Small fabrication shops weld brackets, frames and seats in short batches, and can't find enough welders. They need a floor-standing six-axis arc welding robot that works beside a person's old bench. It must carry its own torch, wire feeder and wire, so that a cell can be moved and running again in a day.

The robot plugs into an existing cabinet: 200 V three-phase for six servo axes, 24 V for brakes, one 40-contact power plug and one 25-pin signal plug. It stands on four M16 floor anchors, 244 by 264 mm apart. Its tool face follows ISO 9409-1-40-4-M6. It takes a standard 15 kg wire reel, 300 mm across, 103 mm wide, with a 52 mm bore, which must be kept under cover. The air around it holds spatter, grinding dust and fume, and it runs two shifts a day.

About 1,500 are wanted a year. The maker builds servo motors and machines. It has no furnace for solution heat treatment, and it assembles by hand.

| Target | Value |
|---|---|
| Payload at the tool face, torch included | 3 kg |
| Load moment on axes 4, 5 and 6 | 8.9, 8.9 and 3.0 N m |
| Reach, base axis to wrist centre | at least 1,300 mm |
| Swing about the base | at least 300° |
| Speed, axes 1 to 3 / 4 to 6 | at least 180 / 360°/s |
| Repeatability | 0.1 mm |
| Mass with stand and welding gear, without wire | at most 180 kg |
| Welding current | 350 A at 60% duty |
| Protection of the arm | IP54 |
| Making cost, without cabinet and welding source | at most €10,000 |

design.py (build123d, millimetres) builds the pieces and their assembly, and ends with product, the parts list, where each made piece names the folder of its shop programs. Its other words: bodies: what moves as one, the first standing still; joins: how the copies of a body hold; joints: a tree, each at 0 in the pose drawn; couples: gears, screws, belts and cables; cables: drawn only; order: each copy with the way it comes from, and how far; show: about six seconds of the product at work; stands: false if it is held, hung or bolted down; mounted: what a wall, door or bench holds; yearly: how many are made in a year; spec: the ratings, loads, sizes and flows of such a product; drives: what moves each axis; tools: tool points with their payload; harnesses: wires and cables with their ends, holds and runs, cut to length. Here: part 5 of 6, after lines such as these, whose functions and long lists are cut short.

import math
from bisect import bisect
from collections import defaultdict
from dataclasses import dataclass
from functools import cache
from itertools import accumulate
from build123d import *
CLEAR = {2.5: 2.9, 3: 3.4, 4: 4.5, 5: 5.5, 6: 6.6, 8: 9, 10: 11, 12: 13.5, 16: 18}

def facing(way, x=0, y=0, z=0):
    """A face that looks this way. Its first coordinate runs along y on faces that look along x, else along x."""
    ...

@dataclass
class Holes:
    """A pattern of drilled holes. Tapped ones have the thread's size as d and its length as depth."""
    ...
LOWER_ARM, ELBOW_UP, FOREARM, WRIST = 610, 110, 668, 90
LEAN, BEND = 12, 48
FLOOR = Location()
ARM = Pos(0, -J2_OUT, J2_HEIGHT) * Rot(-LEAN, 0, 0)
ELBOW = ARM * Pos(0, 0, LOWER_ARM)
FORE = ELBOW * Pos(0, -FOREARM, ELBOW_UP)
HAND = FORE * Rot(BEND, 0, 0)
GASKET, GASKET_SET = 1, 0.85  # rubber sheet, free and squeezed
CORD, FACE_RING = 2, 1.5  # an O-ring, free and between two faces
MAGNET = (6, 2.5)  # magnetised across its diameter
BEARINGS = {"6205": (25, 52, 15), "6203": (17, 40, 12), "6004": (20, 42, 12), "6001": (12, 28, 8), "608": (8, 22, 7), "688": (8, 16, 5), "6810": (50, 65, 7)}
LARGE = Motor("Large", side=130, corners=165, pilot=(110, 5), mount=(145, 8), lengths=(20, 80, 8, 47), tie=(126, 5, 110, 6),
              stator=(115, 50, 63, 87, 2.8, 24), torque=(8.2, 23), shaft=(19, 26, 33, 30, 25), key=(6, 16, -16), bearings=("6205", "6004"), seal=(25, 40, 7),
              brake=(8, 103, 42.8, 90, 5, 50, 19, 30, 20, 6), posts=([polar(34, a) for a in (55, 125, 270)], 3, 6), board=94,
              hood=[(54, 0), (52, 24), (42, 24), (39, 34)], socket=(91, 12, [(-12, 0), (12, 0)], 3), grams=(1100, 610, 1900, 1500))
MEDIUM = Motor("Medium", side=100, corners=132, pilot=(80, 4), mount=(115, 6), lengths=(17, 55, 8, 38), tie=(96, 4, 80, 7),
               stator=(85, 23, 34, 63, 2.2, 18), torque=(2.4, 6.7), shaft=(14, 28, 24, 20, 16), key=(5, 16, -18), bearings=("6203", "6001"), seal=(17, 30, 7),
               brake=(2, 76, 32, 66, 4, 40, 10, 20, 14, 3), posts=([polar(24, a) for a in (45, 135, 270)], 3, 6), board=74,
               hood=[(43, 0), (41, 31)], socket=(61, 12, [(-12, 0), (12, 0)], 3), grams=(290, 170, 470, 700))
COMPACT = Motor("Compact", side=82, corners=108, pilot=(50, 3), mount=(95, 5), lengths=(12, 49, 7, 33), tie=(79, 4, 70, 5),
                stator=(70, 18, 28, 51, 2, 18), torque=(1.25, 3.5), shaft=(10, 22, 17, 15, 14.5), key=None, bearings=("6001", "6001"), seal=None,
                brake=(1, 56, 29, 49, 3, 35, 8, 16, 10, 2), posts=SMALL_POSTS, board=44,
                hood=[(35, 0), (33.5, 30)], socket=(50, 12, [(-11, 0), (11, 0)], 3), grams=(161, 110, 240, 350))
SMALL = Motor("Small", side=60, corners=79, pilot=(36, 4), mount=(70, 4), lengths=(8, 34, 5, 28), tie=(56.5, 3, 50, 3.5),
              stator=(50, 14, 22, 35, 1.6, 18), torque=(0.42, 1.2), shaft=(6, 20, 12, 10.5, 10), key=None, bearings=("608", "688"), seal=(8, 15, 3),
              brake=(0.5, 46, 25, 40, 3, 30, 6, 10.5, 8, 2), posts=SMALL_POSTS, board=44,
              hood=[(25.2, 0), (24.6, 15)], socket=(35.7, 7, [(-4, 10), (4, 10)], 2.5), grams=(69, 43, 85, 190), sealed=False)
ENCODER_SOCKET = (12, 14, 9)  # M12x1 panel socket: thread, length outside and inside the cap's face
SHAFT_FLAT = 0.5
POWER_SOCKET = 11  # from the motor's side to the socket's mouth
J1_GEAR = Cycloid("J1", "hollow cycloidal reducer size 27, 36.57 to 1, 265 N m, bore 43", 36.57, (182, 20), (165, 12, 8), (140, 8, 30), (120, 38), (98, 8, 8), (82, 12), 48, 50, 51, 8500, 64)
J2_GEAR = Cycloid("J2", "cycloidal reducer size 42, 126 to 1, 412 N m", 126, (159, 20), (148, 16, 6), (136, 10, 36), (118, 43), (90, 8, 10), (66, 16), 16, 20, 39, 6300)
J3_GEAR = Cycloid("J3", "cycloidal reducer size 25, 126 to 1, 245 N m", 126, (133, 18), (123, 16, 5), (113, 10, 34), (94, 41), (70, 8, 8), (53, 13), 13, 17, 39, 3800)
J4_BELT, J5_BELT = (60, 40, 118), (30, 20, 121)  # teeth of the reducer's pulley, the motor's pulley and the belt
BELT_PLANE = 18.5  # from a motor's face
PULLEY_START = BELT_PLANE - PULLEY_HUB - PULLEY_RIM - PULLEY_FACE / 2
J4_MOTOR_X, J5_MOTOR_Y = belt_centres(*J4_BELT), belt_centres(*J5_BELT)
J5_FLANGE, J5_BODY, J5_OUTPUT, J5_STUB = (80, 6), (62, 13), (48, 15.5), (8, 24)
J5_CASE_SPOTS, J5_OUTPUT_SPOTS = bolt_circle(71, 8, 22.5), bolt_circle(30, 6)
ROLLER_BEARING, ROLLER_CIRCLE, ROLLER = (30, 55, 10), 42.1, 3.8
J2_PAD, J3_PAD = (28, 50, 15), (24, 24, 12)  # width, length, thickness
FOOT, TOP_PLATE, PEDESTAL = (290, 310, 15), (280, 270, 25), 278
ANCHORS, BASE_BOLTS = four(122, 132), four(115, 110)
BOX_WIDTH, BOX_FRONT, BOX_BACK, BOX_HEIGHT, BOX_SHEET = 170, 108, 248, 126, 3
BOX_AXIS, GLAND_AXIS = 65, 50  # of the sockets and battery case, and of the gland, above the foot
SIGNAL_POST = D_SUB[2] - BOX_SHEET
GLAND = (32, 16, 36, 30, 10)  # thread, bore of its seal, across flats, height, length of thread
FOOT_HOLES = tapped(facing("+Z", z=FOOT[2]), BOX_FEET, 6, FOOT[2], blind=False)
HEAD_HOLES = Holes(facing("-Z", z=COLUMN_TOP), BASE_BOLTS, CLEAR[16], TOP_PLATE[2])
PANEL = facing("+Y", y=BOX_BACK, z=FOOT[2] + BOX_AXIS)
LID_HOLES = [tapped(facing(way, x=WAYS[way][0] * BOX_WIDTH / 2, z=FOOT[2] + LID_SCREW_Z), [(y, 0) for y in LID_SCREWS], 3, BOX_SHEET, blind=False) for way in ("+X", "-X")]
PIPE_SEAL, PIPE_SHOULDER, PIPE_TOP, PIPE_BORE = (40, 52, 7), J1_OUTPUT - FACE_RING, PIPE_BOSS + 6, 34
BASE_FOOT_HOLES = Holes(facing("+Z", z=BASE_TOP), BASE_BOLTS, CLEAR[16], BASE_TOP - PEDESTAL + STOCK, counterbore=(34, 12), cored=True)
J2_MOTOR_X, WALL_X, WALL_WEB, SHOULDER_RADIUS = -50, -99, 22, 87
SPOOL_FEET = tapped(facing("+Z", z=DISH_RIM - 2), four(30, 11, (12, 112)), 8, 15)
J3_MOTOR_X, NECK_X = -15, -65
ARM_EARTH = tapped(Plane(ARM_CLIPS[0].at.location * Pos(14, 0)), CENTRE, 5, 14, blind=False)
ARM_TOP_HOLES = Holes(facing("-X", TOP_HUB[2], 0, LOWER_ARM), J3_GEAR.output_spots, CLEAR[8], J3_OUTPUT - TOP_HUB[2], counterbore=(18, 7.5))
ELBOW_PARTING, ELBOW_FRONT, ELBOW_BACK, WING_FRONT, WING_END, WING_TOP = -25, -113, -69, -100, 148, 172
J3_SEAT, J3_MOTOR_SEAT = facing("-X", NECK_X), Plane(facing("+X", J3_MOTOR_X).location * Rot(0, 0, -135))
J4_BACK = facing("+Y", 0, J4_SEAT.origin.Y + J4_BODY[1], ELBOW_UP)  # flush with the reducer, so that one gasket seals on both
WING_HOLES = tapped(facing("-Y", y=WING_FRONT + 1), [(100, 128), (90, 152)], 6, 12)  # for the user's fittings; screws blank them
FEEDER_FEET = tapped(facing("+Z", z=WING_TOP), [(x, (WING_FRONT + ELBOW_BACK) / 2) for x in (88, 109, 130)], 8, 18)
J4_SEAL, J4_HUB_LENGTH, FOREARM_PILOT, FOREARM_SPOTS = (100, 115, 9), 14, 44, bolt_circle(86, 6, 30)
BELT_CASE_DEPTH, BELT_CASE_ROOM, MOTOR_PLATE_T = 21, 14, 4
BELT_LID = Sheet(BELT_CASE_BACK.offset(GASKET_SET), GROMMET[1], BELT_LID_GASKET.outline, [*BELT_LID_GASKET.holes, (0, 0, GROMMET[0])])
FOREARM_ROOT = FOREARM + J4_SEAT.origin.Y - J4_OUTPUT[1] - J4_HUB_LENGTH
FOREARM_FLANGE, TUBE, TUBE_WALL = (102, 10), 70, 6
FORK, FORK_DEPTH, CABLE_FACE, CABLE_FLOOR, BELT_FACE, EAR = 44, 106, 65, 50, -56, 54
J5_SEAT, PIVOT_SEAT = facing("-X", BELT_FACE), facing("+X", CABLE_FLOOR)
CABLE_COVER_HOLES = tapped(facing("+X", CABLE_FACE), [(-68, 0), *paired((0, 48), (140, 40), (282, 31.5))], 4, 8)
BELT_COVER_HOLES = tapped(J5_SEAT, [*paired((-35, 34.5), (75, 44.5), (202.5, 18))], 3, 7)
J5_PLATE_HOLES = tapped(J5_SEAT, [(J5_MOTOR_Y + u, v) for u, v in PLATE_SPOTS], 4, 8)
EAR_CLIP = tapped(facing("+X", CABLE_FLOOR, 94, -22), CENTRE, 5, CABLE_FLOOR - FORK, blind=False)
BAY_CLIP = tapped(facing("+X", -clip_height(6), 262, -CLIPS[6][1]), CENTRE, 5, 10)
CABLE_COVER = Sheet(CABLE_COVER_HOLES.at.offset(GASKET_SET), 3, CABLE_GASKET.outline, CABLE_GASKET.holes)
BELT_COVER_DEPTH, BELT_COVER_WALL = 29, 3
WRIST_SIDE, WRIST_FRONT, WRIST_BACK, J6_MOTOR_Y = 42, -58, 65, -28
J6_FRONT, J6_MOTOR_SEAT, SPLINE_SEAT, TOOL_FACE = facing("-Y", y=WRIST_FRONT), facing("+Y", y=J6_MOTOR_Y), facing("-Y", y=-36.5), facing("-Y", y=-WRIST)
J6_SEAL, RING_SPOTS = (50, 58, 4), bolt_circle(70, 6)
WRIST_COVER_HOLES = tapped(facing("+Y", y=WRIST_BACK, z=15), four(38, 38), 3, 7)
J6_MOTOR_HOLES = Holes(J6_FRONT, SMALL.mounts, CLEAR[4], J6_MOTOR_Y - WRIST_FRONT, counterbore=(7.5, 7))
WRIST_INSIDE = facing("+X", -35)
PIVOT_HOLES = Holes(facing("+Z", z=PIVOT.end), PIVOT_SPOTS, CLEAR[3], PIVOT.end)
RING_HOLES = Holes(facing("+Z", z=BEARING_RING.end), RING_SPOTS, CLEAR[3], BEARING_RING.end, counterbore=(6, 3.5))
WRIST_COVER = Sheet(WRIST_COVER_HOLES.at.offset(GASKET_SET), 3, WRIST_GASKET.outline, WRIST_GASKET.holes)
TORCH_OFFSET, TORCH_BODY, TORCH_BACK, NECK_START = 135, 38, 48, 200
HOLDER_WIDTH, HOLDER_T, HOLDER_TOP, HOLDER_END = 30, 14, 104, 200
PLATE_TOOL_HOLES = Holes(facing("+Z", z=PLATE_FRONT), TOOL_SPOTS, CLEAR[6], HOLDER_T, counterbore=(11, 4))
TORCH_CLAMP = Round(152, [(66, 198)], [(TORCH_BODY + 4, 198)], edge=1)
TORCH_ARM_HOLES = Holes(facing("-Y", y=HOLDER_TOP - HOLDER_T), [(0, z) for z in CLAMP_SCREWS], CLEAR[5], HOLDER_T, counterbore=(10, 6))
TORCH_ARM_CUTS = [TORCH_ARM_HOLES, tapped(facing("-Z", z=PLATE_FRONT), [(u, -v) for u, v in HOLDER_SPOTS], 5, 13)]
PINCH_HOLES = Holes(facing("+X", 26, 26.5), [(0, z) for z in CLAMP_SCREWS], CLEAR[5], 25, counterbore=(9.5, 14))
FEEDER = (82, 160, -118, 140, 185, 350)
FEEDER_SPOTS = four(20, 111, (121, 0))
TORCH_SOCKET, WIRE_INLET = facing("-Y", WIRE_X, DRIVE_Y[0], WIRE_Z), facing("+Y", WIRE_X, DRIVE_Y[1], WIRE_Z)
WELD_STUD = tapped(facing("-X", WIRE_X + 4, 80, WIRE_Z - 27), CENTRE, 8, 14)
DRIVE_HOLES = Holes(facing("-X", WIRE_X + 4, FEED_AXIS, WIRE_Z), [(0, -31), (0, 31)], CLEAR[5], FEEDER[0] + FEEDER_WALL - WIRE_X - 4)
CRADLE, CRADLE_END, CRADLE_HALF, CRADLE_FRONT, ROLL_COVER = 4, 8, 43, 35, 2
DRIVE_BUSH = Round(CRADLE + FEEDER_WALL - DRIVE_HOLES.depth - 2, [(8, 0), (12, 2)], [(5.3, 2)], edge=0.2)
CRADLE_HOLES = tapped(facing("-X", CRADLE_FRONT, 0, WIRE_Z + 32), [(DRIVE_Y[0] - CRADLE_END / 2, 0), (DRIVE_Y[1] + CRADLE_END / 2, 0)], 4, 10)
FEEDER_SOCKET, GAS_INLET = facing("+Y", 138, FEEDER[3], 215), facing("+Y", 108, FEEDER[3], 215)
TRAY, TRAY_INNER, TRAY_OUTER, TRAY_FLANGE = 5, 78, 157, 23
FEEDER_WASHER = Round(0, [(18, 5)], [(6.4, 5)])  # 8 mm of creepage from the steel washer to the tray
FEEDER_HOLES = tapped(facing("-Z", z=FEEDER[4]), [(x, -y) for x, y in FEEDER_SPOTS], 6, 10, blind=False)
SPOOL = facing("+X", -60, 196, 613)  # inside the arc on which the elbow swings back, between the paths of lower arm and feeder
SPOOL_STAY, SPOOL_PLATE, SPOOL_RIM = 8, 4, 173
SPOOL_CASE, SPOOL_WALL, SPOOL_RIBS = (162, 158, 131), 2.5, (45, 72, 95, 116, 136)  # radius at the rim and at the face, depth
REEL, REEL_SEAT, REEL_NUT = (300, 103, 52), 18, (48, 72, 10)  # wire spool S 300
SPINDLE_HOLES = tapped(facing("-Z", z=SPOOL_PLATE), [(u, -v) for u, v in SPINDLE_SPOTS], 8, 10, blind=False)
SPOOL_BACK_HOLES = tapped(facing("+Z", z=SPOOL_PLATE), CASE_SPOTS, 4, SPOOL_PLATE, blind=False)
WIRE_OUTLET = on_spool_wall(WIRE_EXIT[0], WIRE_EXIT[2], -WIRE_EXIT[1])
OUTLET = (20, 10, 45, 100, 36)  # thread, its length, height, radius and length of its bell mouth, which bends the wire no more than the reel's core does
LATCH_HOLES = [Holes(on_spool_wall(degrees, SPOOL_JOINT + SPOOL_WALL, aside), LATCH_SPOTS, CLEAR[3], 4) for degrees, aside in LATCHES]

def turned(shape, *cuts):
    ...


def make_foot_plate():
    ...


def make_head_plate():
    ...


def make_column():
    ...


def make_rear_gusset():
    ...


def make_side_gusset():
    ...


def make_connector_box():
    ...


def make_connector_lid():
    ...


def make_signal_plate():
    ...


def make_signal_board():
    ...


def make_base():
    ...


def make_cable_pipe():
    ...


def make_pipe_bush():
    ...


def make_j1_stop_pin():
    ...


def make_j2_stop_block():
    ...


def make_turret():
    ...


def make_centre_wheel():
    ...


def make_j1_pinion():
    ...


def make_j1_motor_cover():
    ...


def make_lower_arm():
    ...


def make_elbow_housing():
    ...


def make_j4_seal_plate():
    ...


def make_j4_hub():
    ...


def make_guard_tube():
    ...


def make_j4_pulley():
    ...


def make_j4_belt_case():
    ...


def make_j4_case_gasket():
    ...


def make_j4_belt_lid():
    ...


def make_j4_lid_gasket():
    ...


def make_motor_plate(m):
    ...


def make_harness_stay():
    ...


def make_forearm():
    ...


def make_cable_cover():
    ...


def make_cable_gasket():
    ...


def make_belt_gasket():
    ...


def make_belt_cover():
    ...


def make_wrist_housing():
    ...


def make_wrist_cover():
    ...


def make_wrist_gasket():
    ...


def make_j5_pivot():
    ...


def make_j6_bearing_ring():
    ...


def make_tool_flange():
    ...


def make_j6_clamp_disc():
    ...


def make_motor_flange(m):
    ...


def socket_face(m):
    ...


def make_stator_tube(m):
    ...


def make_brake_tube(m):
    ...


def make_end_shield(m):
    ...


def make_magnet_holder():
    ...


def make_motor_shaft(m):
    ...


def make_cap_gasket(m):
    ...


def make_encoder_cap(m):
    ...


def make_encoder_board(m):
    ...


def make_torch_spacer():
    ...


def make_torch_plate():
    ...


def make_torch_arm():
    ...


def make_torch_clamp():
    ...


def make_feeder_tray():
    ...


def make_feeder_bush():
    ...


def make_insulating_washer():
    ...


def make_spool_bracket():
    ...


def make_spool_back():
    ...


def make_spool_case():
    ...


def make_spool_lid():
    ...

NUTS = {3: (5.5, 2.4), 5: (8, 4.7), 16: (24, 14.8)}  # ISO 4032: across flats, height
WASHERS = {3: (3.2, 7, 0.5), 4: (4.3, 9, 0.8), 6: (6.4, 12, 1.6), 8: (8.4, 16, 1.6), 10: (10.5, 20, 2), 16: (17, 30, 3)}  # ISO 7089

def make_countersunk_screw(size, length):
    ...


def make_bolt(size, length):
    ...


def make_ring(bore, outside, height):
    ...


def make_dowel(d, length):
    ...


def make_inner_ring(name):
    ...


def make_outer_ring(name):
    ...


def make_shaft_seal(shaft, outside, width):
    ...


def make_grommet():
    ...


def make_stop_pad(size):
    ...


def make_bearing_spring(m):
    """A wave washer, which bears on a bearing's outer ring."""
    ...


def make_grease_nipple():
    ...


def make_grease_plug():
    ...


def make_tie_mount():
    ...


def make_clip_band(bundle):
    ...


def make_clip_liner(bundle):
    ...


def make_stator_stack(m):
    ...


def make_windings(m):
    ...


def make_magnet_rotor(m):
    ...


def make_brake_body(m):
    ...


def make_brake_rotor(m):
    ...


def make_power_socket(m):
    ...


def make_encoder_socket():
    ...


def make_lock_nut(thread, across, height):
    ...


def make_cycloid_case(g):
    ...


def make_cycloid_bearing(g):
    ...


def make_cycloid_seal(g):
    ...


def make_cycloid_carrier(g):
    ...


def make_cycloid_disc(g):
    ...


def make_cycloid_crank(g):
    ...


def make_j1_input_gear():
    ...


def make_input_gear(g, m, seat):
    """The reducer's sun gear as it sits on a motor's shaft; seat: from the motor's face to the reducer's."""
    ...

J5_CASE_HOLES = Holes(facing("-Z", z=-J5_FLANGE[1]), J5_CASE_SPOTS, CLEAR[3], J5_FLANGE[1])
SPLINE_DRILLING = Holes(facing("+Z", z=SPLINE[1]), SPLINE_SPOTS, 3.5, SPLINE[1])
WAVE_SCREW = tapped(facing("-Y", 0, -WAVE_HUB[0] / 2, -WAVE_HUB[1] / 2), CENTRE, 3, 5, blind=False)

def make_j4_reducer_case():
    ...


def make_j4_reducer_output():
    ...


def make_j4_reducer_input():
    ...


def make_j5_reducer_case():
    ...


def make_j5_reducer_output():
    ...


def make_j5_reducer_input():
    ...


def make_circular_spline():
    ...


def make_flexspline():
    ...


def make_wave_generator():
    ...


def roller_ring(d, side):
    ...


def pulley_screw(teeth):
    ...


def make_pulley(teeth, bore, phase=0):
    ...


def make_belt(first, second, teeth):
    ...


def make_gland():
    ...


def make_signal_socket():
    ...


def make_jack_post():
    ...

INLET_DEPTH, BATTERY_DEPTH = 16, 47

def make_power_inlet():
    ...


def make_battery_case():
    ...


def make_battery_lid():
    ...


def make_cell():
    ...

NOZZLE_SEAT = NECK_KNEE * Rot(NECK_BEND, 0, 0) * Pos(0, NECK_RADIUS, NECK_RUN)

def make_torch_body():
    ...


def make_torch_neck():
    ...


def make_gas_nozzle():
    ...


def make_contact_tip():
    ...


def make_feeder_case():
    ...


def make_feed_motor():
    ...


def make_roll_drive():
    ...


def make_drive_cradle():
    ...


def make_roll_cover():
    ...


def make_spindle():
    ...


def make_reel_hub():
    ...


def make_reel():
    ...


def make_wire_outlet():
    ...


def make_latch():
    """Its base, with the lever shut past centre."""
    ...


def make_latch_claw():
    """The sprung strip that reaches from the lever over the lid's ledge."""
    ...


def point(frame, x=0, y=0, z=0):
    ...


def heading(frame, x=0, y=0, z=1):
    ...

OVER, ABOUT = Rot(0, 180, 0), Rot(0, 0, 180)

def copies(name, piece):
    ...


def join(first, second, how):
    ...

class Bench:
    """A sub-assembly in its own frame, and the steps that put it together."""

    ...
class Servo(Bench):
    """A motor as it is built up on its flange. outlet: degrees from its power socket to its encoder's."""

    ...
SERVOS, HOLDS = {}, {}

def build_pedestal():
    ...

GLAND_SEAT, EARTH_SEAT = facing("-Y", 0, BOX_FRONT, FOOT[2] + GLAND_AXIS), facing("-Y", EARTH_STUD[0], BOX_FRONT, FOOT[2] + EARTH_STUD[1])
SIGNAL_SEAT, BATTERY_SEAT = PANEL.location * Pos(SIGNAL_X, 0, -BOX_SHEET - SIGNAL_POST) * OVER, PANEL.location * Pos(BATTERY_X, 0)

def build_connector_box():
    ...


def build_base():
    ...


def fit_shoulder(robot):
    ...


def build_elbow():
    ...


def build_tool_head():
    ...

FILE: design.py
def build_forearm():
    wrist = Bench("wrist housing", "wrist", HAND)
    housing = wrist.put("Wrist housing")
    inner, outer = wrist.bearing("6810", facing("+X", WRIST_SIDE - BEARINGS["6810"][2]).location, "forearm", "wrist")
    join(outer, housing, "glue")

    arm, unit = Bench("forearm", "forearm", FORE), facing("+X", BELT_FACE).location
    arm.put("Forearm")
    arm.mount(wrist, (0, 0, 1))
    arm.step([arm.new("J5 reducer case", unit), arm.new("J5 reducer output", Rot(BEND, 0, 0) * unit, "wrist"), arm.new("J5 reducer input", unit, "J5 input")], (-1, 0, 0))
    arm.screws(J5_CASE_HOLES, 3, 12, unit)
    arm.body, arm.frame = "wrist", HAND
    arm.screws(Holes(WRIST_INSIDE, J5_OUTPUT_SPOTS, CLEAR[4], 6), 4, 12)
    servo = SERVOS["J6"] = Servo("J6", SMALL, "wrist", HAND * J6_MOTOR_SEAT.location * ABOUT)
    servo.pilot_ring()
    generator = Pos(0, 0, SPLINE_SEAT.origin.Y - J6_MOTOR_Y) * OVER * ABOUT
    join(servo.put("J6 wave generator", generator, body=servo.spins), servo.shaft, "glue")
    servo.set_screw(WAVE_SCREW, 4, SMALL.shaft[0] / 2 - SHAFT_FLAT, generator, servo.spins)
    HOLDS["motor"] = servo.tie_on_flat(45, 4)
    arm.mount(servo, travel=120)
    arm.screws(J6_MOTOR_HOLES, 4, 30)
    arm.put("J6 circular spline", SPLINE_SEAT.location)
    arm.screws(SPLINE_DRILLING, 3, 12, SPLINE_SEAT.location)
    arm.put(f"O-ring {ROLLER_BEARING[1]}x{CORD}", J6_FRONT.offset(0.7 * CORD).location)
    arm.mount(build_tool_head(), (0, -1, 0))
    arm.screws(RING_HOLES, 3, 25, J6_FRONT.location)

    arm.body, arm.frame = "forearm", FORE
    join(inner, arm.put("J5 pivot", PIVOT_SEAT.location), "glue")
    arm.screws(PIVOT_HOLES, 3, 8, PIVOT_SEAT.location)
    HOLDS["bay"], HOLDS["ear"] = arm.clip(6, BAY_CLIP, -90, 10), arm.clip(4, EAR_CLIP, -90, 8)
    pulley = unit * Pos(0, 0, -PULLEY_START) * OVER
    join(arm.put(f"Pulley {J5_BELT[0]}", pulley, body="J5 input"), "J5 reducer input-1", "glue")
    arm.set_screw(pulley_screw(J5_BELT[0]), 4, J5_STUB[0] / 2 - SHAFT_FLAT, pulley, "J5 input")
    SERVOS["J5"] = Servo("J5", SMALL, "forearm", FORE * unit * Pos(J5_MOTOR_Y, 0) * Rot(0, 0, -90))
    SERVOS["J5"].pulley("Motor plate", J5_BELT[1])
    arm.mount(SERVOS["J5"], (0, 0, -1))
    arm.put("J5 belt", unit * Pos(0, 0, -BELT_PLANE), in_place="threaded")  # looped over the pulleys with the motor slid in
    arm.screws(J5_PLATE_HOLES, 4, 10, lift=MOTOR_PLATE_T)
    arm.put("Belt gasket", way=(-1, 0, 0))
    arm.put("Belt cover", J5_SEAT.offset(GASKET_SET).location)
    arm.screws(BELT_COVER_HOLES, 3, 10, lift=GASKET_SET + BELT_COVER_WALL)
    return arm


def fit_torch(robot):
    robot.body, robot.frame = "flange", HAND * TOOL_FACE.location
    robot.put("Torch spacer")
    holder, axis = Bench("torch", "flange", robot.frame), Pos(0, TORCH_OFFSET)
    holder.put("Torch plate")
    holder.put("Torch arm")
    holder.screws(TORCH_ARM_CUTS[1], 5, 25, lift=HOLDER_T)
    clamp = holder.put("Torch clamp", axis, (0, 1, 0))
    holder.screws(TORCH_ARM_HOLES, 5, 16)
    sleeve = holder.new("Torch sleeve", axis * Pos(0, 0, TORCH_CLAMP.start))
    holder.step([sleeve, holder.new("Torch body", axis), holder.new("Torch neck", axis), holder.new("Gas nozzle", axis * NOZZLE_SEAT), holder.new("Contact tip", axis * NOZZLE_SEAT)])
    join(clamp, sleeve, "clamp")
    holder.screws(PINCH_HOLES, 5, 25, axis)
    robot.mount(holder, travel=60)
    robot.screws(PLATE_TOOL_HOLES, 6, 30)

def fit_feeder(robot):
    robot.body, robot.frame = "elbow", ELBOW
    robot.put("Feeder tray")
    robot.screws(FEEDER_FEET, 8, 20, lift=TRAY, kind="Bolt")  # low heads stay clear of the insulated case
    HOLDS["tray"] = robot.tie("Feeder tray-1", Pos(104, 134, WING_TOP) * Rot(0, 0, -50) * OVER, 14, 40)
    robot.step([robot.new("Feeder bush", Pos(x, y, WING_TOP + TRAY)) for x, y in FEEDER_SPOTS])
    robot.step([robot.new(name) for name in ("Feeder case", "Feed motor", "Drive cradle", "Roll drive")] + [robot.new("Drive bush", seat) for seat in DRIVE_HOLES.seats()])
    robot.screws(DRIVE_HOLES, 5, 35, lift=DRIVE_BUSH.end)
    robot.screws(WELD_STUD, 8, 12, lift=2)
    robot.step([robot.new("Insulating washer", Pos(x, y, WING_TOP) * OVER) for x, y in FEEDER_SPOTS], path=[[25 * k for k in heading(ELBOW, z=-1)], [100, 0, 0]])
    robot.washered(FEEDER_HOLES, 6, 30, FEEDER[4] - WING_TOP + FEEDER_WASHER.end)
    robot.put("Roll cover", way=(-1, 0, 0))
    robot.screws(CRADLE_HOLES, 4, 10, lift=ROLL_COVER)
    robot.screws(WING_HOLES, 6, 8)


def fit_spool(robot):
    robot.body, robot.frame = "turret", FLOOR
    robot.put("Spool bracket", way=(0, 1, 0))
    robot.screws(SPOOL_FEET, 8, 20, lift=SPOOL_STAY)
    robot.frame = SPOOL.location
    robot.put("Spool back", way=(1, 0, 0), travel=350)
    robot.step([robot.new("Spindle"), robot.new("Reel hub", body="reel")])
    robot.screws(SPINDLE_HOLES, 8, 20, lift=SPOOL_PLATE + SPOOL_STAY)
    robot.put("Wire reel", Pos(0, 0, REEL_SEAT), body="reel")
    robot.put("Reel nut", Pos(0, 0, REEL_SEAT + REEL[1]), body="reel")
    case = Bench("spool case", "turret", robot.frame)
    case.put("Spool case")
    case.put("Wire outlet", WIRE_OUTLET.location, travel=40)
    case.put("Outlet nut", WIRE_OUTLET.offset(-SPOOL_WALL).location * OVER, travel=40)
    for holes in LATCH_HOLES:
        case.step([case.new(name, holes.at.location) for name in ("Latch", "Latch claw")], at=holes.at.location)
        case.screws(holes, 3, 8, lift=1)
        for name, deep in (("Washer M3", SPOOL_WALL), ("Nut M3", SPOOL_WALL + WASHERS[3][2])):
            case.step([case.new(name, seat * OVER) for seat in holes.seats(-deep)], (0, 0, -1), 30, holes.at.location)
    robot.mount(case)
    robot.washered(SPOOL_BACK_HOLES, 4, 8, SPOOL_WALL, clear=150)
    opened = {f"Latch claw-{k + 1}": [8 * v for v in heading(robot.frame * holes.at.location)] for k, holes in enumerate(LATCH_HOLES)}
    robot.put("Spool lid", path=[[250, 0, 0]], aside=opened)


def build_robot():
    robot = build_pedestal()
    robot.mount(build_connector_box(), (0, 1, 0))
    robot.screws(FOOT_HOLES, 6, 12, lift=BOX_SHEET)
    robot.mount(build_base())
    for (x, _), seat in zip(BASE_BOLTS, BASE_FOOT_HOLES.seats()):
        for name, lift in (("Washer M16", 0), ("Nut M16", WASHERS[16][2])):
            robot.put(name, seat * Pos(0, 0, lift), path=[[0, 0, BASE_FOOT_HOLES.counterbore[1] + 1], [x, 0, 0]])
    robot.screws(HEAD_HOLES, 16, 65, kind="Bolt")
    fit_shoulder(robot)
    robot.face_ring(J3_GEAR, Plane(Pos(0, 0, LOWER_ARM) * J3_SEAT.location), "arm", -1)
    robot.mount(build_elbow(), (1, 0, 0))
    robot.washered(ARM_TOP_HOLES, 8, 25, 0)
    robot.mount(build_forearm(), (0, -1, 0))
    robot.body, robot.frame = "forearm", FORE
    for u, v in FOREARM_SPOTS:
        seat = facing("-Y", u, FOREARM_ROOT - FOREARM_FLANGE[1], v).location
        robot.put("Screw M6x20", seat, path=[[length * k for k in heading(FORE * seat, *way)] for length, way in ((60, (0, 0, 1)), (200, (u, v, 0)))])
    fit_feeder(robot)
    seat = J4_BACK.offset(BELT_CASE_DEPTH + 2 * GASKET_SET + BELT_LID.t).location
    HOLDS["grommet"] = {"by": robot.put("Grommet", seat, travel=25), "at": point(ELBOW * seat, z=-BELT_LID.t / 2), "along": heading(ELBOW * seat)}
    join(HOLDS["grommet"]["by"], "J4 belt lid-1", "snap")
    robot.body, robot.frame = "forearm", FORE
    robot.put("Cable gasket", way=(1, 0, 0))
    robot.put("Cable cover", way=(1, 0, 0))
    robot.screws(CABLE_COVER_HOLES, 4, 10, lift=GASKET_SET + CABLE_COVER.t)
    robot.body, robot.frame = "wrist", HAND
    robot.put("Wrist gasket", way=(0, 1, 0))
    robot.put("Wrist cover", way=(0, 1, 0))
    robot.screws(WRIST_COVER_HOLES, 3, 10, lift=GASKET_SET + WRIST_COVER.t)
    robot.body, robot.frame = "base", FLOOR
    robot.put("Connector lid", way=(0, 1, 0))
    for holes in LID_HOLES:
        robot.screws(holes, 3, 6, lift=BOX_SHEET)
    fit_torch(robot)
    fit_spool(robot)
    return robot.steps


ORDER = build_robot()

# ---------------------------------------------------------------- wiring
# Rails, all from the cabinet, whose stop circuit cuts the amplifiers and lets the brakes fall:
#   200 V three-phase from the six-axis amplifier, by the 40-pin inlet. Torque constant, amps all day and at peak, back EMF at full speed:
#     J2 0.65 N m/A, 6.3 and 15.7 A (the amplifier holds it to the reducer's torques), 177 V; J1 and J3 0.6 N m/A, 4 and 11.2 A, 171 V at most;
#     J4 0.5 N m/A, 2.5 and 7 A, 160 V; J5 and J6 0.42 N m/A, 1 and 2.9 A, 135 V
#   24 V brake outputs, by the same inlet: J2 1 A, J1 and J3 0.7 A, J4 0.4 A, J5 and J6 0.3 A
#   5 V 0.4 A in all and a screened RS-485 pair for each encoder, by the D-sub of the signal board, whose shell earths the screens;
#     6 V from four C cells runs their turn counters
#   from the welding source, along the outside: welding current, 24 V 4 A for the feed motor, 24 V 0.4 A for the gas valve, and shielding gas
# Where the harness twists, in J1, J4 and J5, the power leads are loose PTFE wires. The outside motors' leads are jacketed from the turret's post on.
AMPS = {LARGE: (6.3, 1), MEDIUM: (4, 0.7), COMPACT: (2.5, 0.4), SMALL: (1, 0.3)}
GAUGES, JACKETS = {LARGE: 16, MEDIUM: 18, COMPACT: 20, SMALL: 24}, {LARGE: (1.5, 9.5), MEDIUM: (0.75, 7.6), COMPACT: (0.5, 6.7)}  # AWG; mm2 and diameter
WELD_AMPS = 272  # heats as 350 A at 60% duty does; two cores share it and are crimped in one 70 mm2 lug
OUTSIDE, WRIST_HOLDS = ("J1", "J2", "J3", "J4"), ("ear", "motor")
WRIST_PLUGS = {"power": ("Micro-Fit 2x3", (52, 165, -14)), "encoder": ("JST SM 6", (52, 165, 8))}
POWER_COLOURS, ENCODER_COLOURS = ("brown", "black", "grey", "red", "white", "green-yellow"), ("red", "black", "green", "yellow", "orange", "screen")


def end(on, by, frame, z=0, leaves=None, **more):
    return {"on": on, "by": by, "at": point(frame, z=z), "out": heading(frame), **({"exit": leaves, "row": list(Vector(leaves).cross(Vector(heading(frame))))} if leaves else {"row": heading(frame, 1, 0, 0)}), **more}


def place(frame, at, along, **more):
    return {"at": point(frame, *at), "along": heading(frame, *along), **more}


def wrist_plug(line, way, mates):
    by, at = WRIST_PLUGS[line]
    return {"by": by, "at": point(FORE, *at), "out": heading(FORE, 0, way, 0), "row": heading(FORE), "body": "forearm", "mates": mates}


def power_nets(axis):
    phase, brake = AMPS[SERVOS[axis].m]
    return [*((axis + net, phase) for net in "UVW"), (axis + "BK+", brake), (axis + "BK-", brake), ("PE", 0)]


def encoder_cores(axis, first=0, to_board=False):
    """Net, pin, pin, colour and amps of an encoder's leads, which begin after a plug's first pins."""
    data = [(f"{axis}{line}>{line}" if to_board else axis + line, 0.03) for line in ("D+", "D-")]
    nets = [("+5V", 0.06), ("GND", 0.06), *data, ("+6V", 0.001), ("SCREEN", 0)]
    return [[net, str(first + n + 1), str(n + 1), ENCODER_COLOURS[n], amps] for n, (net, amps) in enumerate(nets)]


def motor_ends(axis, power_exit=None, encoder_exit=None, **power):
    servo = SERVOS[axis]
    seat = servo.frame * socket_face(servo.m).location
    if servo.m.sealed:
        return {axis + " power": end(servo.socket, "M12 power 6", seat, POWER_SOCKET, power_exit, **power),
                axis + " encoder": end(servo.encoder_socket, "M12 8", servo.plug_seat, ENCODER_SOCKET[1], encoder_exit)}
    return {axis + " power": end(servo.socket, "Micro-Fit 2x3", seat, POWER_SOCKET), axis + " encoder": {"board": servo.board, "ref": "J1"}}


def power_wires(axis, start, finish, first=0, last=0):
    return [[net, f"{start}.{first + n + 1}", f"{finish}.{last + n + 1}", f"AWG{24 if 'BK' in net else GAUGES[SERVOS[axis].m]} PTFE {POWER_COLOURS[n]}", amps]
            for n, (net, amps) in enumerate(power_nets(axis))]


def outside_cables(axis, first):
    size, d = JACKETS[SERVOS[axis].m]
    return [{"kind": f"6x{size} robot cable", "d": d, "from": "jackets", "to": f"{axis} power",
             "cores": [[net, str(first + n + 1), str(n + 1), POWER_COLOURS[n], amps] for n, (net, amps) in enumerate(power_nets(axis))]},
            {"kind": "5x0.08 PTFE screened robot cable with twisted pair", "d": 3.8, "from": "signals", "to": f"{axis} encoder", "cores": encoder_cores(axis, first)}]


def encoder_wires(start, finish, cores, gauge=26):
    return [[net, f"{start}.{a}", f"{finish}.{b}", f"AWG{gauge} PTFE {colour.replace('screen', 'white')}", amps] for net, a, b, colour, amps in cores]


def wrist_encoder(axis, start, first=0, to_board=True):
    """The supply wires and the screened pair of an encoder inside the arm."""
    plus, minus, high, low, backup, screen = encoder_cores(axis, first, to_board)
    return (encoder_wires(start, f"{axis} encoder", (plus, minus, backup)),
            {"kind": "2x0.08 PTFE screened robot cable, twisted pair", "d": 2.3, "from": start, "to": f"{axis} encoder", "cores": [high, low, screen]})


def cap_leads(axis):
    """The encoder socket's own leads, which are plugged in before the cap goes on."""
    servo = SERVOS[axis]
    return {"name": f"{axis} encoder leads", "after": servo.board_screws[0],
            "ends": {"socket": end(servo.encoder_socket, "lead", servo.plug_seat * OVER, ENCODER_SOCKET[2], pitch=1.2), "board": {"board": servo.board, "ref": "J1"}},
            "runs": [{"via": ["socket", 100, *led(servo.frame * Pos(0, 0, servo.m.cap_z), (10, 0, 20), (4, -22, 19)), "board"], "cover": "twisted"}],
            "wires": encoder_wires("socket", "board", encoder_cores(axis, to_board=True), 28)}


def led(frame, *points):
    return [point(frame, *p) for p in points]


J5_SUPPLY, J5_PAIR = wrist_encoder("J5", "wrist signals")
J6_SUPPLY, J6_PAIR = wrist_encoder("J6", "wrist signals", 6, to_board=False)
WRIST_SUPPLY, WRIST_PAIR = wrist_encoder("J6", "encoder")
HARNESSES = [
    {"name": "Arm", "after": "Feeder case-1",
     "ends": {"inlet": end("Power inlet-1", "heavy-duty 40", PANEL.location * OVER, INLET_DEPTH, drawn="Power inlet-1", fitted_in_place=True, amps=16),
              "signals": {"board": "Signal board-1", "ref": "J2", "fitted_in_place": True},
              "wrist signals": {"board": "Signal board-1", "ref": "J4", "fitted_in_place": True},
              "jackets": place(Pos(HOLDS["post"]["at"]), (0, 0, 20), (0, 0, -1), by="strip", body="turret"),
              "earth": {"on": "Nut M5-1", "by": "ring M5", "at": point(EARTH_SEAT.location, z=-BOX_SHEET - NUTS[5][1]), "out": [1, 0, 0], "row": [0, 1, 0]},
              "arm earth": {"on": "Lower arm-1", "by": "ring M5", "at": point(ARM * ARM_EARTH.at.location), "out": heading(ARM), "row": [-1, 0, 0]},
              **motor_ends("J1", [-0.8, 0, -0.6], [0, -1, 0]), **motor_ends("J2", [-1, 0, 0], [-0.6, 0.8, 0]), **motor_ends("J3", heading(ELBOW, 1, 1, -1), heading(ELBOW, 0, 1, 1), keyed="a colour ring on plug and socket"),
              **motor_ends("J4", heading(ELBOW, 0, 0.6, 0.8), heading(ELBOW, 0, -0.6, 0.8)), **motor_ends("J5"),
              **{f"J6 {line}": wrist_plug(line, 1, f"Wrist.{line}") for line in WRIST_PLUGS},
              "source": {"by": "open", "body": "turret", "at": [-125, 85, 375], "out": [0, -1, 0]},  # these leads run on in a free loop to the welding source
              "feeder": end("Feeder case-1", "M17 8", ELBOW * FEEDER_SOCKET.location, 14, heading(ELBOW, 0, 0, -1)),
              "gas": end("Feeder case-1", "fitting", ELBOW * GAS_INLET.location, 14),
              "current": {"on": "Roll drive-1", "by": "ring M8", "at": point(ELBOW * WELD_STUD.at.location), "out": heading(ELBOW, 0, 0, -1), "row": [-1, 0, 0]}},
     "holds": {**{name: hold for name, hold in HOLDS.items() if name not in WRIST_HOLDS},
               "box": place(FLOOR, (0, BOX_FRONT + 20, FOOT[2] + GLAND_AXIS), (0, 1, 0)), "fork": place(ELBOW, (-60, 5, 135), (1, 1.5, 0))},
     "runs": [["inlet", 110, "box"], ["signals", 120, "box"], ["wrist signals", 125, "box"], ["inlet", 155, [-15, 160, 35], "earth"], ["box", 30, "gland"],
              {"via": ["gland", 625, [0, 20, 85], [0, 0, 130], [0, 0, 290], [0, 0, 420], [-20, -12, 470], [-70, 10, 505], [-80, 54, 498], "jackets"], "cover": "sleeve"},
              ["jackets", 20, "post"],
              ["post", 275, [-66, 100, 410], [-25, 88, 410], "gear house", 87, "J1 power"],
              ["post", 105, [-66, 45, 414], "deck", 165, [-42, -66, 412], [-40, -108, 380], "dish"],
              ["deck", 215, [-50, -55, 440], [-5, -60, 505], "J1 encoder"],
              ["dish", 63, "J2 power"], ["dish", 165, [45, -122, 380], "J2 encoder"],
              {"via": ["post", 170, [-96, 45, 395], "wall"], "cover": "sleeve"},
              {"via": ["source", 128, "wall"], "cover": "sleeve"},
              {"via": ["wall", 560, [-150, -110, 372], [-222, -135, 400], [-256, -130, 480], [-225, -145, 570], "low"], "cover": "sleeve"},
              {"via": ["low", 284, "high"], "cover": "sleeve"}, ["low", 95, *led(ARM, (-172, -2, 255)), "arm earth"],
              {"via": ["high", 540, *led(ELBOW, (-185, -25, -40), (-295, -25, -10), (-338, -30, 55), (-260, -42, 125)), "stay"], "cover": "grey sleeve"},
              {"via": ["stay", 115, "fork"], "cover": "grey sleeve"},
              ["fork", 155, *led(ELBOW, (-20, 50, 160)), "J4 power"],
              ["fork", 140, *led(ELBOW, (-25, 35, 158)), "J4 encoder"],
              ["tray", 270, *led(ELBOW, (134, 160, 145), (142, 168, 100), (130, 150, 35), (95, 112, 20)), "J3 power"],
              ["tray", 300, *led(ELBOW, (138, 158, 148), (152, 160, 100), (145, 135, 25)), "J3 encoder"],
              ["fork", 190, *led(ELBOW, (0, 80, 140)), "current"],
              ["fork", 165, "J4 motor", 235, "feeder"],
              ["fork", 230, *led(ELBOW, (0, 80, 135), (66, 106, 144)), "tray", 165, *led(ELBOW, (128, 175, 162), (118, 208, 188)), "gas"],
              {"via": ["fork", 145, *led(ELBOW, (-28, 32, 120), (0, 0, 110)), "grommet"], "cover": "sleeve"},
              ["grommet", 385, *led(ELBOW, (0, -135, 110)), "bay"],
              ["bay", 75, "J5 power"], ["bay", 105, "J5 encoder"], ["bay", 115, "J6 power"], ["bay", 110, "J6 encoder"]],
     "wires": [*[wire for k, axis in enumerate(OUTSIDE) for wire in power_wires(axis, "inlet", "jackets", 6 * k, 6 * k)],
               *power_wires("J5", "inlet", "J5 power", 24), *power_wires("J6", "inlet", "J6 power", 30), *J5_SUPPLY, *J6_SUPPLY,
               ["PE", "inlet.40", "earth.1", "1.5 mm2 green-yellow"], ["PE", "inlet.39", "arm earth.1", "1.5 mm2 flex green-yellow"],
               *[["WELD", f"source.{pin}", "current.1", "35 mm2 silicone black", WELD_AMPS / 2] for pin in (7, 8)]],
     "cables": [*[cable for k, axis in enumerate(OUTSIDE) for cable in outside_cables(axis, 6 * k)], J5_PAIR, J6_PAIR,
                {"kind": "4x0.75 robot cable", "d": 6.6, "from": "source", "to": "feeder",
                 "cores": [[net, str(n + 1), str(n + 1), POWER_COLOURS[n], amps] for n, (net, amps) in enumerate((("FEED+", 4), ("FEED-", 4), ("GAS+", 0.4), ("GAS-", 0.4)))]},
                {"kind": "PU hose 6x4 black", "d": 6, "from": "source", "to": "gas"}]},
    {"name": "Wrist", "after": "Feeder case-1",
     "ends": {**motor_ends("J6"), **{line: wrist_plug(line, -1, f"Arm.J6 {line}") for line in WRIST_PLUGS}},
     "holds": {name: HOLDS[name] for name in WRIST_HOLDS},
     "runs": [["power", 65, "ear"], ["encoder", 70, "ear"],
              ["ear", 165, *led(FORE, (58, 30, -5), (54, 4, 2), (42, 0, 5)), *led(HAND, (33, 3, 15)), "motor"],
              ["motor", 80, *led(HAND, (18, 44, 40), (6, 26, 56)), "J6 power"], ["motor", 60, *led(HAND, (16, 50, 38)), "J6 encoder"]],
     "wires": [*power_wires("J6", "power", "J6 power"), *WRIST_SUPPLY], "cables": [WRIST_PAIR]},
    *[cap_leads(axis) for axis in OUTSIDE],
    {"name": "Battery", "after": "Battery case-1",
     "ends": {"cells": end("Battery case-1", "lead", BATTERY_SEAT * OVER, BATTERY_DEPTH), "board": {"board": "Signal board-1", "ref": "J3"}},
     "runs": [{"via": ["cells", 165, [35, 180, 111], [-30, 195, 119], "board"], "cover": "twisted"}],
     "wires": [["BAT", "cells.1", "board.1", "AWG24 red", 0.01], ["GND", "cells.2", "board.2", "AWG24 black", 0.01]]}]


def through(body, frame, z=0, way=1):
    return [body, point(frame, z=z), heading(frame, 0, 0, way)]


GUARD_END = ["turret", [110, 420, 310], [0.8, 0.6, 0]]  # the conduit leaves under the case and rises outboard of the elbow
CABLES = [{"d": 29, "finish": "black rubber",
           "through": [through("flange", HAND * TOOL_FACE.location * Pos(0, TORCH_OFFSET), TORCH_BACK, -1), ["forearm", [0, -608, 1482], [0, 1, 0.42]], ["elbow", [8, -304, 1557], [0.05, 1, 0]],
                       ["elbow", [22, -212, 1462], [0.1, 0.2, -1]], ["elbow", [40, -148, 1374], [0.1, 1, -0.7]], through("elbow", ELBOW * TORCH_SOCKET.location, 30, -1)]},
          {"d": 13, "finish": "steel", "through": [through("turret", SPOOL.location * WIRE_OUTLET.location, OUTLET[2]), GUARD_END]},  # the conduit in its spring guard
          {"d": 8, "finish": "black plastic",
           "through": [GUARD_END, ["turret", [230, 580, 520], [0.05, 0.5, 1]], ["turret", [180, 680, 900], [-0.15, -0.15, 1]], through("elbow", ELBOW * WIRE_INLET.location, 40, -1)]}]

if __name__ == "__main__":
    assembly = Compound(children=[
        *copies("Foot plate", make_foot_plate()),  # Foot plate
        *copies("Head plate", make_head_plate()),  # Head plate
        *copies("Column", make_column()),  # Column
        *copies("Rear gusset", make_rear_gusset()),  # Rear gusset
        *copies("Side gusset", make_side_gusset()),  # Side gusset
        *copies("Spool bracket", make_spool_bracket()),  # Spool bracket
        *copies("Spool back", make_spool_back()),  # Spool back
        *copies("Feeder tray", make_feeder_tray()),  # Feeder tray
        *copies("Connector box", make_connector_box()),  # Connector box
        *copies("Connector lid", make_connector_lid()),  # Connector lid
        *copies("J1 motor cover", make_j1_motor_cover()),  # J1 motor cover
        *copies("Base", make_base()),  # Base
        *copies("Turret", make_turret()),  # Turret
        *copies("Lower arm", make_lower_arm()),  # Lower arm
        *copies("Elbow housing", make_elbow_housing()),  # Elbow housing
        *copies("Forearm", make_forearm()),  # Forearm
        *copies("Wrist housing", make_wrist_housing()),  # Wrist housing
        *copies("J4 belt case", make_j4_belt_case()),  # J4 belt case
        *copies("Belt cover", make_belt_cover()),  # Belt cover
        *copies("Cable cover", make_cable_cover()),  # Cable cover
        *copies("Wrist cover", make_wrist_cover()),  # Wrist cover
        *copies("J4 seal plate", make_j4_seal_plate()),  # J4 seal plate
        *copies("Harness stay", make_harness_stay()),  # Harness stay
        *copies("Motor plate", make_motor_plate(SMALL)),  # Motor plate
        *copies("J4 motor plate", make_motor_plate(COMPACT)),  # J4 motor plate
        *copies("J4 belt lid", make_j4_belt_lid()),  # J4 belt lid
        *copies("Signal plate", make_signal_plate()),  # Signal plate
        *copies("J2 stop block", make_j2_stop_block()),  # J2 stop block
        *copies("J1 stop pin", make_j1_stop_pin()),  # J1 stop pin
        *copies("Pipe bush", make_pipe_bush()),  # Pipe bush
        *copies("Cable pipe", make_cable_pipe()),  # Cable pipe
        *copies("J4 hub", make_j4_hub()),  # J4 hub
        *copies("J5 pivot", make_j5_pivot()),  # J5 pivot
        *copies("J6 clamp disc", make_j6_clamp_disc()),  # J6 clamp disc
        *copies("J6 bearing ring", make_j6_bearing_ring()),  # J6 bearing ring
        *copies("Tool flange", make_tool_flange()),  # Tool flange
        *copies("Centre wheel", make_centre_wheel()),  # Centre wheel
        *copies("J1 pinion", make_j1_pinion()),  # J1 pinion
        *copies("Magnet holder", make_magnet_holder()),  # Magnet holder
        *copies("J4 pulley", make_j4_pulley()),  # J4 pulley
        *copies("Guard tube", make_guard_tube()),  # Guard tube
        *copies("Torch spacer", make_torch_spacer()),  # Torch spacer
        *copies("Torch plate", make_torch_plate()),  # Torch plate
        *copies("Torch arm", make_torch_arm()),  # Torch arm
        *copies("Torch clamp", make_torch_clamp()),  # Torch clamp
        *copies("Cable gasket", make_cable_gasket()),  # Cable gasket
        *copies("Belt gasket", make_belt_gasket()),  # Belt gasket
        *copies("Wrist gasket", make_wrist_gasket()),  # Wrist gasket
        *copies("J4 case gasket", make_j4_case_gasket()),  # J4 case gasket
        *copies("J4 lid gasket", make_j4_lid_gasket()),  # J4 lid gasket
        *copies("Signal board", make_signal_board()),  # Signal board
        *copies("Feeder bush", make_feeder_bush()),  # Feeder bush
        *copies("Spool case", make_spool_case()),  # Spool case
        *copies("Spool lid", make_spool_lid()),  # Spool lid
        *copies("Large motor flange", make_motor_flange(LARGE)),  # Large motor flange
        *copies("Large stator tube", make_stator_tube(LARGE)),  # Large stator tube
        *copies("Large brake tube", make_brake_tube(LARGE)),  # Large brake tube
        *copies("Large end shield", make_end_shield(LARGE)),  # Large end shield
        *copies("Large motor shaft", make_motor_shaft(LARGE)),  # Large motor shaft
        *copies("Large encoder cap", make_encoder_cap(LARGE)),  # Large encoder cap
        *copies("Large cap gasket", make_cap_gasket(LARGE)),  # Large cap gasket
        *copies("Large encoder board", make_encoder_board(LARGE)),  # Large encoder board
        *copies("Large stator", make_stator_stack(LARGE)),  # Large stator
        *copies("Large windings", make_windings(LARGE)),  # Large windings
        *copies("Large rotor", make_magnet_rotor(LARGE)),  # Large rotor
        *copies("Large brake", make_brake_body(LARGE)),  # Large brake
        *copies("Large brake disc", make_brake_rotor(LARGE)),  # Large brake disc
        *copies("Large power socket", make_power_socket(LARGE)),  # Large power socket
        *copies("Large bearing spring", make_bearing_spring(LARGE)),  # Large bearing spring
        *copies("Medium motor flange", make_motor_flange(MEDIUM)),  # Medium motor flange
        *copies("Medium stator tube", make_stator_tube(MEDIUM)),  # Medium stator tube
        *copies("Medium brake tube", make_brake_tube(MEDIUM)),  # Medium brake tube
        *copies("Medium end shield", make_end_shield(MEDIUM)),  # Medium end shield
        *copies("Medium motor shaft", make_motor_shaft(MEDIUM)),  # Medium motor shaft
        *copies("Medium encoder cap", make_encoder_cap(MEDIUM)),  # Medium encoder cap
        *copies("Medium cap gasket", make_cap_gasket(MEDIUM)),  # Medium cap gasket
        *copies("Medium encoder board", make_encoder_board(MEDIUM)),  # Medium encoder board
        *copies("Medium stator", make_stator_stack(MEDIUM)),  # Medium stator
        *copies("Medium windings", make_windings(MEDIUM)),  # Medium windings
        *copies("Medium rotor", make_magnet_rotor(MEDIUM)),  # Medium rotor
        *copies("Medium brake", make_brake_body(MEDIUM)),  # Medium brake
        *copies("Medium brake disc", make_brake_rotor(MEDIUM)),  # Medium brake disc
        *copies("Medium power socket", make_power_socket(MEDIUM)),  # Medium power socket
        *copies("Medium bearing spring", make_bearing_spring(MEDIUM)),  # Medium bearing spring
        *copies("Small motor flange", make_motor_flange(SMALL)),  # Small motor flange
        *copies("Small stator tube", make_stator_tube(SMALL)),  # Small stator tube
        *copies("Small brake tube", make_brake_tube(SMALL)),  # Small brake tube
        *copies("Small end shield", make_end_shield(SMALL)),  # Small end shield
        *copies("Small motor shaft", make_motor_shaft(SMALL)),  # Small motor shaft
        *copies("Small encoder cap", make_encoder_cap(SMALL)),  # Small encoder cap
        *copies("Small encoder board", make_encoder_board(SMALL)),  # Small encoder board
        *copies("Small stator", make_stator_stack(SMALL)),  # Small stator
        *copies("Small windings", make_windings(SMALL)),  # Small windings
        *copies("Small rotor", make_magnet_rotor(SMALL)),  # Small rotor
        *copies("Small brake", make_brake_body(SMALL)),  # Small brake
        *copies("Small brake disc", make_brake_rotor(SMALL)),  # Small brake disc
        *copies("Small power socket", make_power_socket(SMALL)),  # Small power socket
        *copies("Small bearing spring", make_bearing_spring(SMALL)),  # Small bearing spring
        *copies("Compact motor flange", make_motor_flange(COMPACT)),  # Compact motor flange
        *copies("Compact stator tube", make_stator_tube(COMPACT)),  # Compact stator tube
        *copies("Compact brake tube", make_brake_tube(COMPACT)),  # Compact brake tube
        *copies("Compact end shield", make_end_shield(COMPACT)),  # Compact end shield
        *copies("Compact motor shaft", make_motor_shaft(COMPACT)),  # Compact motor shaft
        *copies("Compact encoder cap", make_encoder_cap(COMPACT)),  # Compact encoder cap
        *copies("Compact cap gasket", make_cap_gasket(COMPACT)),  # Compact cap gasket
        *copies("Compact stator", make_stator_stack(COMPACT)),  # Compact stator
        *copies("Compact windings", make_windings(COMPACT)),  # Compact windings
        *copies("Compact rotor", make_magnet_rotor(COMPACT)),  # Compact rotor
        *copies("Compact brake", make_brake_body(COMPACT)),  # Compact brake
        *copies("Compact brake disc", make_brake_rotor(COMPACT)),  # Compact brake disc
        *copies("Compact power socket", make_power_socket(COMPACT)),  # Compact power socket
        *copies("Encoder socket", make_encoder_socket()),  # Encoder socket
        *copies("Encoder socket nut", make_lock_nut(ENCODER_SOCKET[0], 14, 2.5)),  # Encoder socket nut
        *copies("Encoder magnet", make_ring(0, *MAGNET)),  # Encoder magnet
        *copies("Bearing 6205 inner", make_inner_ring("6205")),  # Bearing 6205 inner
        *copies("Bearing 6205 outer", make_outer_ring("6205")),  # Bearing 6205 outer
        *copies("Bearing 6203 inner", make_inner_ring("6203")),  # Bearing 6203 inner
        *copies("Bearing 6203 outer", make_outer_ring("6203")),  # Bearing 6203 outer
        *copies("Bearing 6004 inner", make_inner_ring("6004")),  # Bearing 6004 inner
        *copies("Bearing 6004 outer", make_outer_ring("6004")),  # Bearing 6004 outer
        *copies("Bearing 6001 inner", make_inner_ring("6001")),  # Bearing 6001 inner
        *copies("Bearing 6001 outer", make_outer_ring("6001")),  # Bearing 6001 outer
        *copies("Bearing 608 inner", make_inner_ring("608")),  # Bearing 608 inner
        *copies("Bearing 608 outer", make_outer_ring("608")),  # Bearing 608 outer
        *copies("Bearing 688 inner", make_inner_ring("688")),  # Bearing 688 inner
        *copies("Bearing 688 outer", make_outer_ring("688")),  # Bearing 688 outer
        *copies("Bearing 6810 inner", make_inner_ring("6810")),  # Bearing 6810 inner
        *copies("Bearing 6810 outer", make_outer_ring("6810")),  # Bearing 6810 outer
        *copies("Shaft seal 25", make_shaft_seal(*LARGE.seal)),  # Shaft seal 25
        *copies("Shaft seal 17", make_shaft_seal(*MEDIUM.seal)),  # Shaft seal 17
        *copies("Shaft seal 8", make_shaft_seal(*SMALL.seal)),  # Shaft seal 8
        *copies("Shaft seal 40", make_shaft_seal(*PIPE_SEAL)),  # Shaft seal 40
        *copies("Shaft seal 100", make_shaft_seal(*J4_SEAL)),  # Shaft seal 100
        *copies("Shaft seal 50", make_shaft_seal(*J6_SEAL)),  # Shaft seal 50
        *copies("J1 reducer case", make_cycloid_case(J1_GEAR)),  # J1 reducer case
        *copies("J1 reducer carrier", make_cycloid_carrier(J1_GEAR)),  # J1 reducer carrier
        *copies("J1 main bearing", make_cycloid_bearing(J1_GEAR)),  # J1 main bearing
        *copies("J1 cycloid disc", make_cycloid_disc(J1_GEAR)),  # J1 cycloid disc
        *copies("J1 crank", make_cycloid_crank(J1_GEAR)),  # J1 crank
        *copies("J1 reducer seal", make_cycloid_seal(J1_GEAR)),  # J1 reducer seal
        *copies("J2 reducer case", make_cycloid_case(J2_GEAR)),  # J2 reducer case
        *copies("J2 reducer carrier", make_cycloid_carrier(J2_GEAR)),  # J2 reducer carrier
        *copies("J2 main bearing", make_cycloid_bearing(J2_GEAR)),  # J2 main bearing
        *copies("J2 cycloid disc", make_cycloid_disc(J2_GEAR)),  # J2 cycloid disc
        *copies("J2 crank", make_cycloid_crank(J2_GEAR)),  # J2 crank
        *copies("J2 reducer seal", make_cycloid_seal(J2_GEAR)),  # J2 reducer seal
        *copies("J3 reducer case", make_cycloid_case(J3_GEAR)),  # J3 reducer case
        *copies("J3 reducer carrier", make_cycloid_carrier(J3_GEAR)),  # J3 reducer carrier
        *copies("J3 main bearing", make_cycloid_bearing(J3_GEAR)),  # J3 main bearing
        *copies("J3 cycloid disc", make_cycloid_disc(J3_GEAR)),  # J3 cycloid disc
        *copies("J3 crank", make_cycloid_crank(J3_GEAR)),  # J3 crank
        *copies("J3 reducer seal", make_cycloid_seal(J3_GEAR)),  # J3 reducer seal

        *copies("J1 input gear", make_j1_input_gear()),  # J1 input gear
        *copies("J2 input gear", make_input_gear(J2_GEAR, LARGE, J2_MOTOR_X - WALL_X)),  # J2 input gear
        *copies("J3 input gear", make_input_gear(J3_GEAR, MEDIUM, J3_MOTOR_X - NECK_X)),  # J3 input gear
        *copies("J4 reducer case", make_j4_reducer_case()),  # J4 reducer case
        *copies("J4 reducer output", make_j4_reducer_output()),  # J4 reducer output
        *copies("J4 reducer input", make_j4_reducer_input()),  # J4 reducer input
        *copies("J5 reducer case", make_j5_reducer_case()),  # J5 reducer case
        *copies("J5 reducer output", make_j5_reducer_output()),  # J5 reducer output
        *copies("J5 reducer input", make_j5_reducer_input()),  # J5 reducer input
        *copies("J6 circular spline", make_circular_spline()),  # J6 circular spline
        *copies("J6 flexspline", make_flexspline()),  # J6 flexspline
        *copies("J6 wave generator", make_wave_generator()),  # J6 wave generator
        *copies("Roller bearing outer", roller_ring(ROLLER_BEARING[1], 1)),  # Roller bearing outer
        *copies("Roller bearing inner", roller_ring(ROLLER_BEARING[0], -1)),  # Roller bearing inner
        *copies("Pulley 40", make_pulley(J4_BELT[1], COMPACT.shaft[0])),  # Pulley 40
        *copies("Pulley 30", make_pulley(J5_BELT[0], J5_STUB[0])),  # Pulley 30
        *copies("Pulley 20", make_pulley(J5_BELT[1], SMALL.shaft[0], 0.5)),  # Pulley 20
        *copies("J4 belt", make_belt(*J4_BELT)),  # J4 belt
        *copies("J5 belt", make_belt(*J5_BELT)),  # J5 belt
        *copies("J2 stop pad", make_stop_pad(J2_PAD)),  # J2 stop pad
        *copies("J3 stop pad", make_stop_pad(J3_PAD)),  # J3 stop pad
        *copies("Grease nipple", make_grease_nipple()),  # Grease nipple
        *copies("Grease plug", make_grease_plug()),  # Grease plug
        *copies("Clip 26", make_clip_band(26)),  # Clip 26
        *copies("Clip liner 26", make_clip_liner(26)),  # Clip liner 26
        *copies("Clip 22", make_clip_band(22)),  # Clip 22
        *copies("Clip liner 22", make_clip_liner(22)),  # Clip liner 22
        *copies("Clip 13", make_clip_band(13)),  # Clip 13
        *copies("Clip liner 13", make_clip_liner(13)),  # Clip liner 13
        *copies("Clip 6", make_clip_band(6)),  # Clip 6
        *copies("Clip liner 6", make_clip_liner(6)),  # Clip liner 6
        *copies("Clip 4", make_clip_band(4)),  # Clip 4
        *copies("Clip liner 4", make_clip_liner(4)),  # Clip liner 4
        *copies("Grommet", make_grommet()),  # Grommet
        *copies("Tie mount", make_tie_mount()),  # Tie mount
        *copies("Gland", make_gland()),  # Gland
        *copies("Gland nut", make_lock_nut(GLAND[0], GLAND[2] + 1, 5)),  # Gland nut
        *copies("Power inlet", make_power_inlet()),  # Power inlet
        *copies("Signal socket", make_signal_socket()),  # Signal socket
        *copies("Jack post", make_jack_post()),  # Jack post
        *copies("Battery case", make_battery_case()),  # Battery case
        *copies("Battery lid", make_battery_lid()),  # Battery lid
        *copies("Cell", make_cell()),  # Cell
        *copies("Board spacer", make_ring(3.2, 6, SIGNAL_POST)),  # Board spacer
        *copies("Insulating washer", make_insulating_washer()),  # Insulating washer
        *copies("Tool dowel", make_dowel(6, 24)),  # Tool dowel
        *copies("Torch body", make_torch_body()),  # Torch body
        *copies("Torch sleeve", make_ring(TORCH_BODY, TORCH_CLAMP.inside[0][0], TORCH_CLAMP.end - TORCH_CLAMP.start)),  # Torch sleeve
        *copies("Torch neck", make_torch_neck()),  # Torch neck
        *copies("Gas nozzle", make_gas_nozzle()),  # Gas nozzle
        *copies("Contact tip", make_contact_tip()),  # Contact tip
        *copies("Feeder case", make_feeder_case()),  # Feeder case
        *copies("Feed motor", make_feed_motor()),  # Feed motor
        *copies("Roll drive", make_roll_drive()),  # Roll drive
        *copies("Drive cradle", make_drive_cradle()),  # Drive cradle
        *copies("Drive bush", turned(DRIVE_BUSH)),  # Drive bush
        *copies("Roll cover", make_roll_cover()),  # Roll cover
        *copies("Latch", make_latch()),  # Latch
        *copies("Latch claw", make_latch_claw()),  # Latch claw
        *copies("Spindle", make_spindle()),  # Spindle
        *copies("Reel hub", make_reel_hub()),  # Reel hub
        *copies("Reel nut", make_ring(*REEL_NUT)),  # Reel nut
        *copies("Wire reel", make_reel()),  # Wire reel
        *copies("Wire outlet", make_wire_outlet()),  # Wire outlet
        *copies("Outlet nut", make_lock_nut(OUTLET[0], 24, 4)),  # Outlet nut
        *copies("Bolt M8x20", make_bolt(8, 20)),  # Bolt M8x20
        *copies("Bolt M16x65", make_bolt(16, 65)),  # Bolt M16x65
        *copies("Countersunk screw M4x10", make_countersunk_screw(4, 10)),  # Countersunk screw M4x10
        *copies("Countersunk screw M5x12", make_countersunk_screw(5, 12)),  # Countersunk screw M5x12
        *copies("Dowel 5x12", make_dowel(5, 12)),  # Dowel 5x12
        *copies("Dowel 8x20", make_dowel(8, 20)),  # Dowel 8x20
        *copies("Dowel 10x30", make_dowel(10, 30)),  # Dowel 10x30
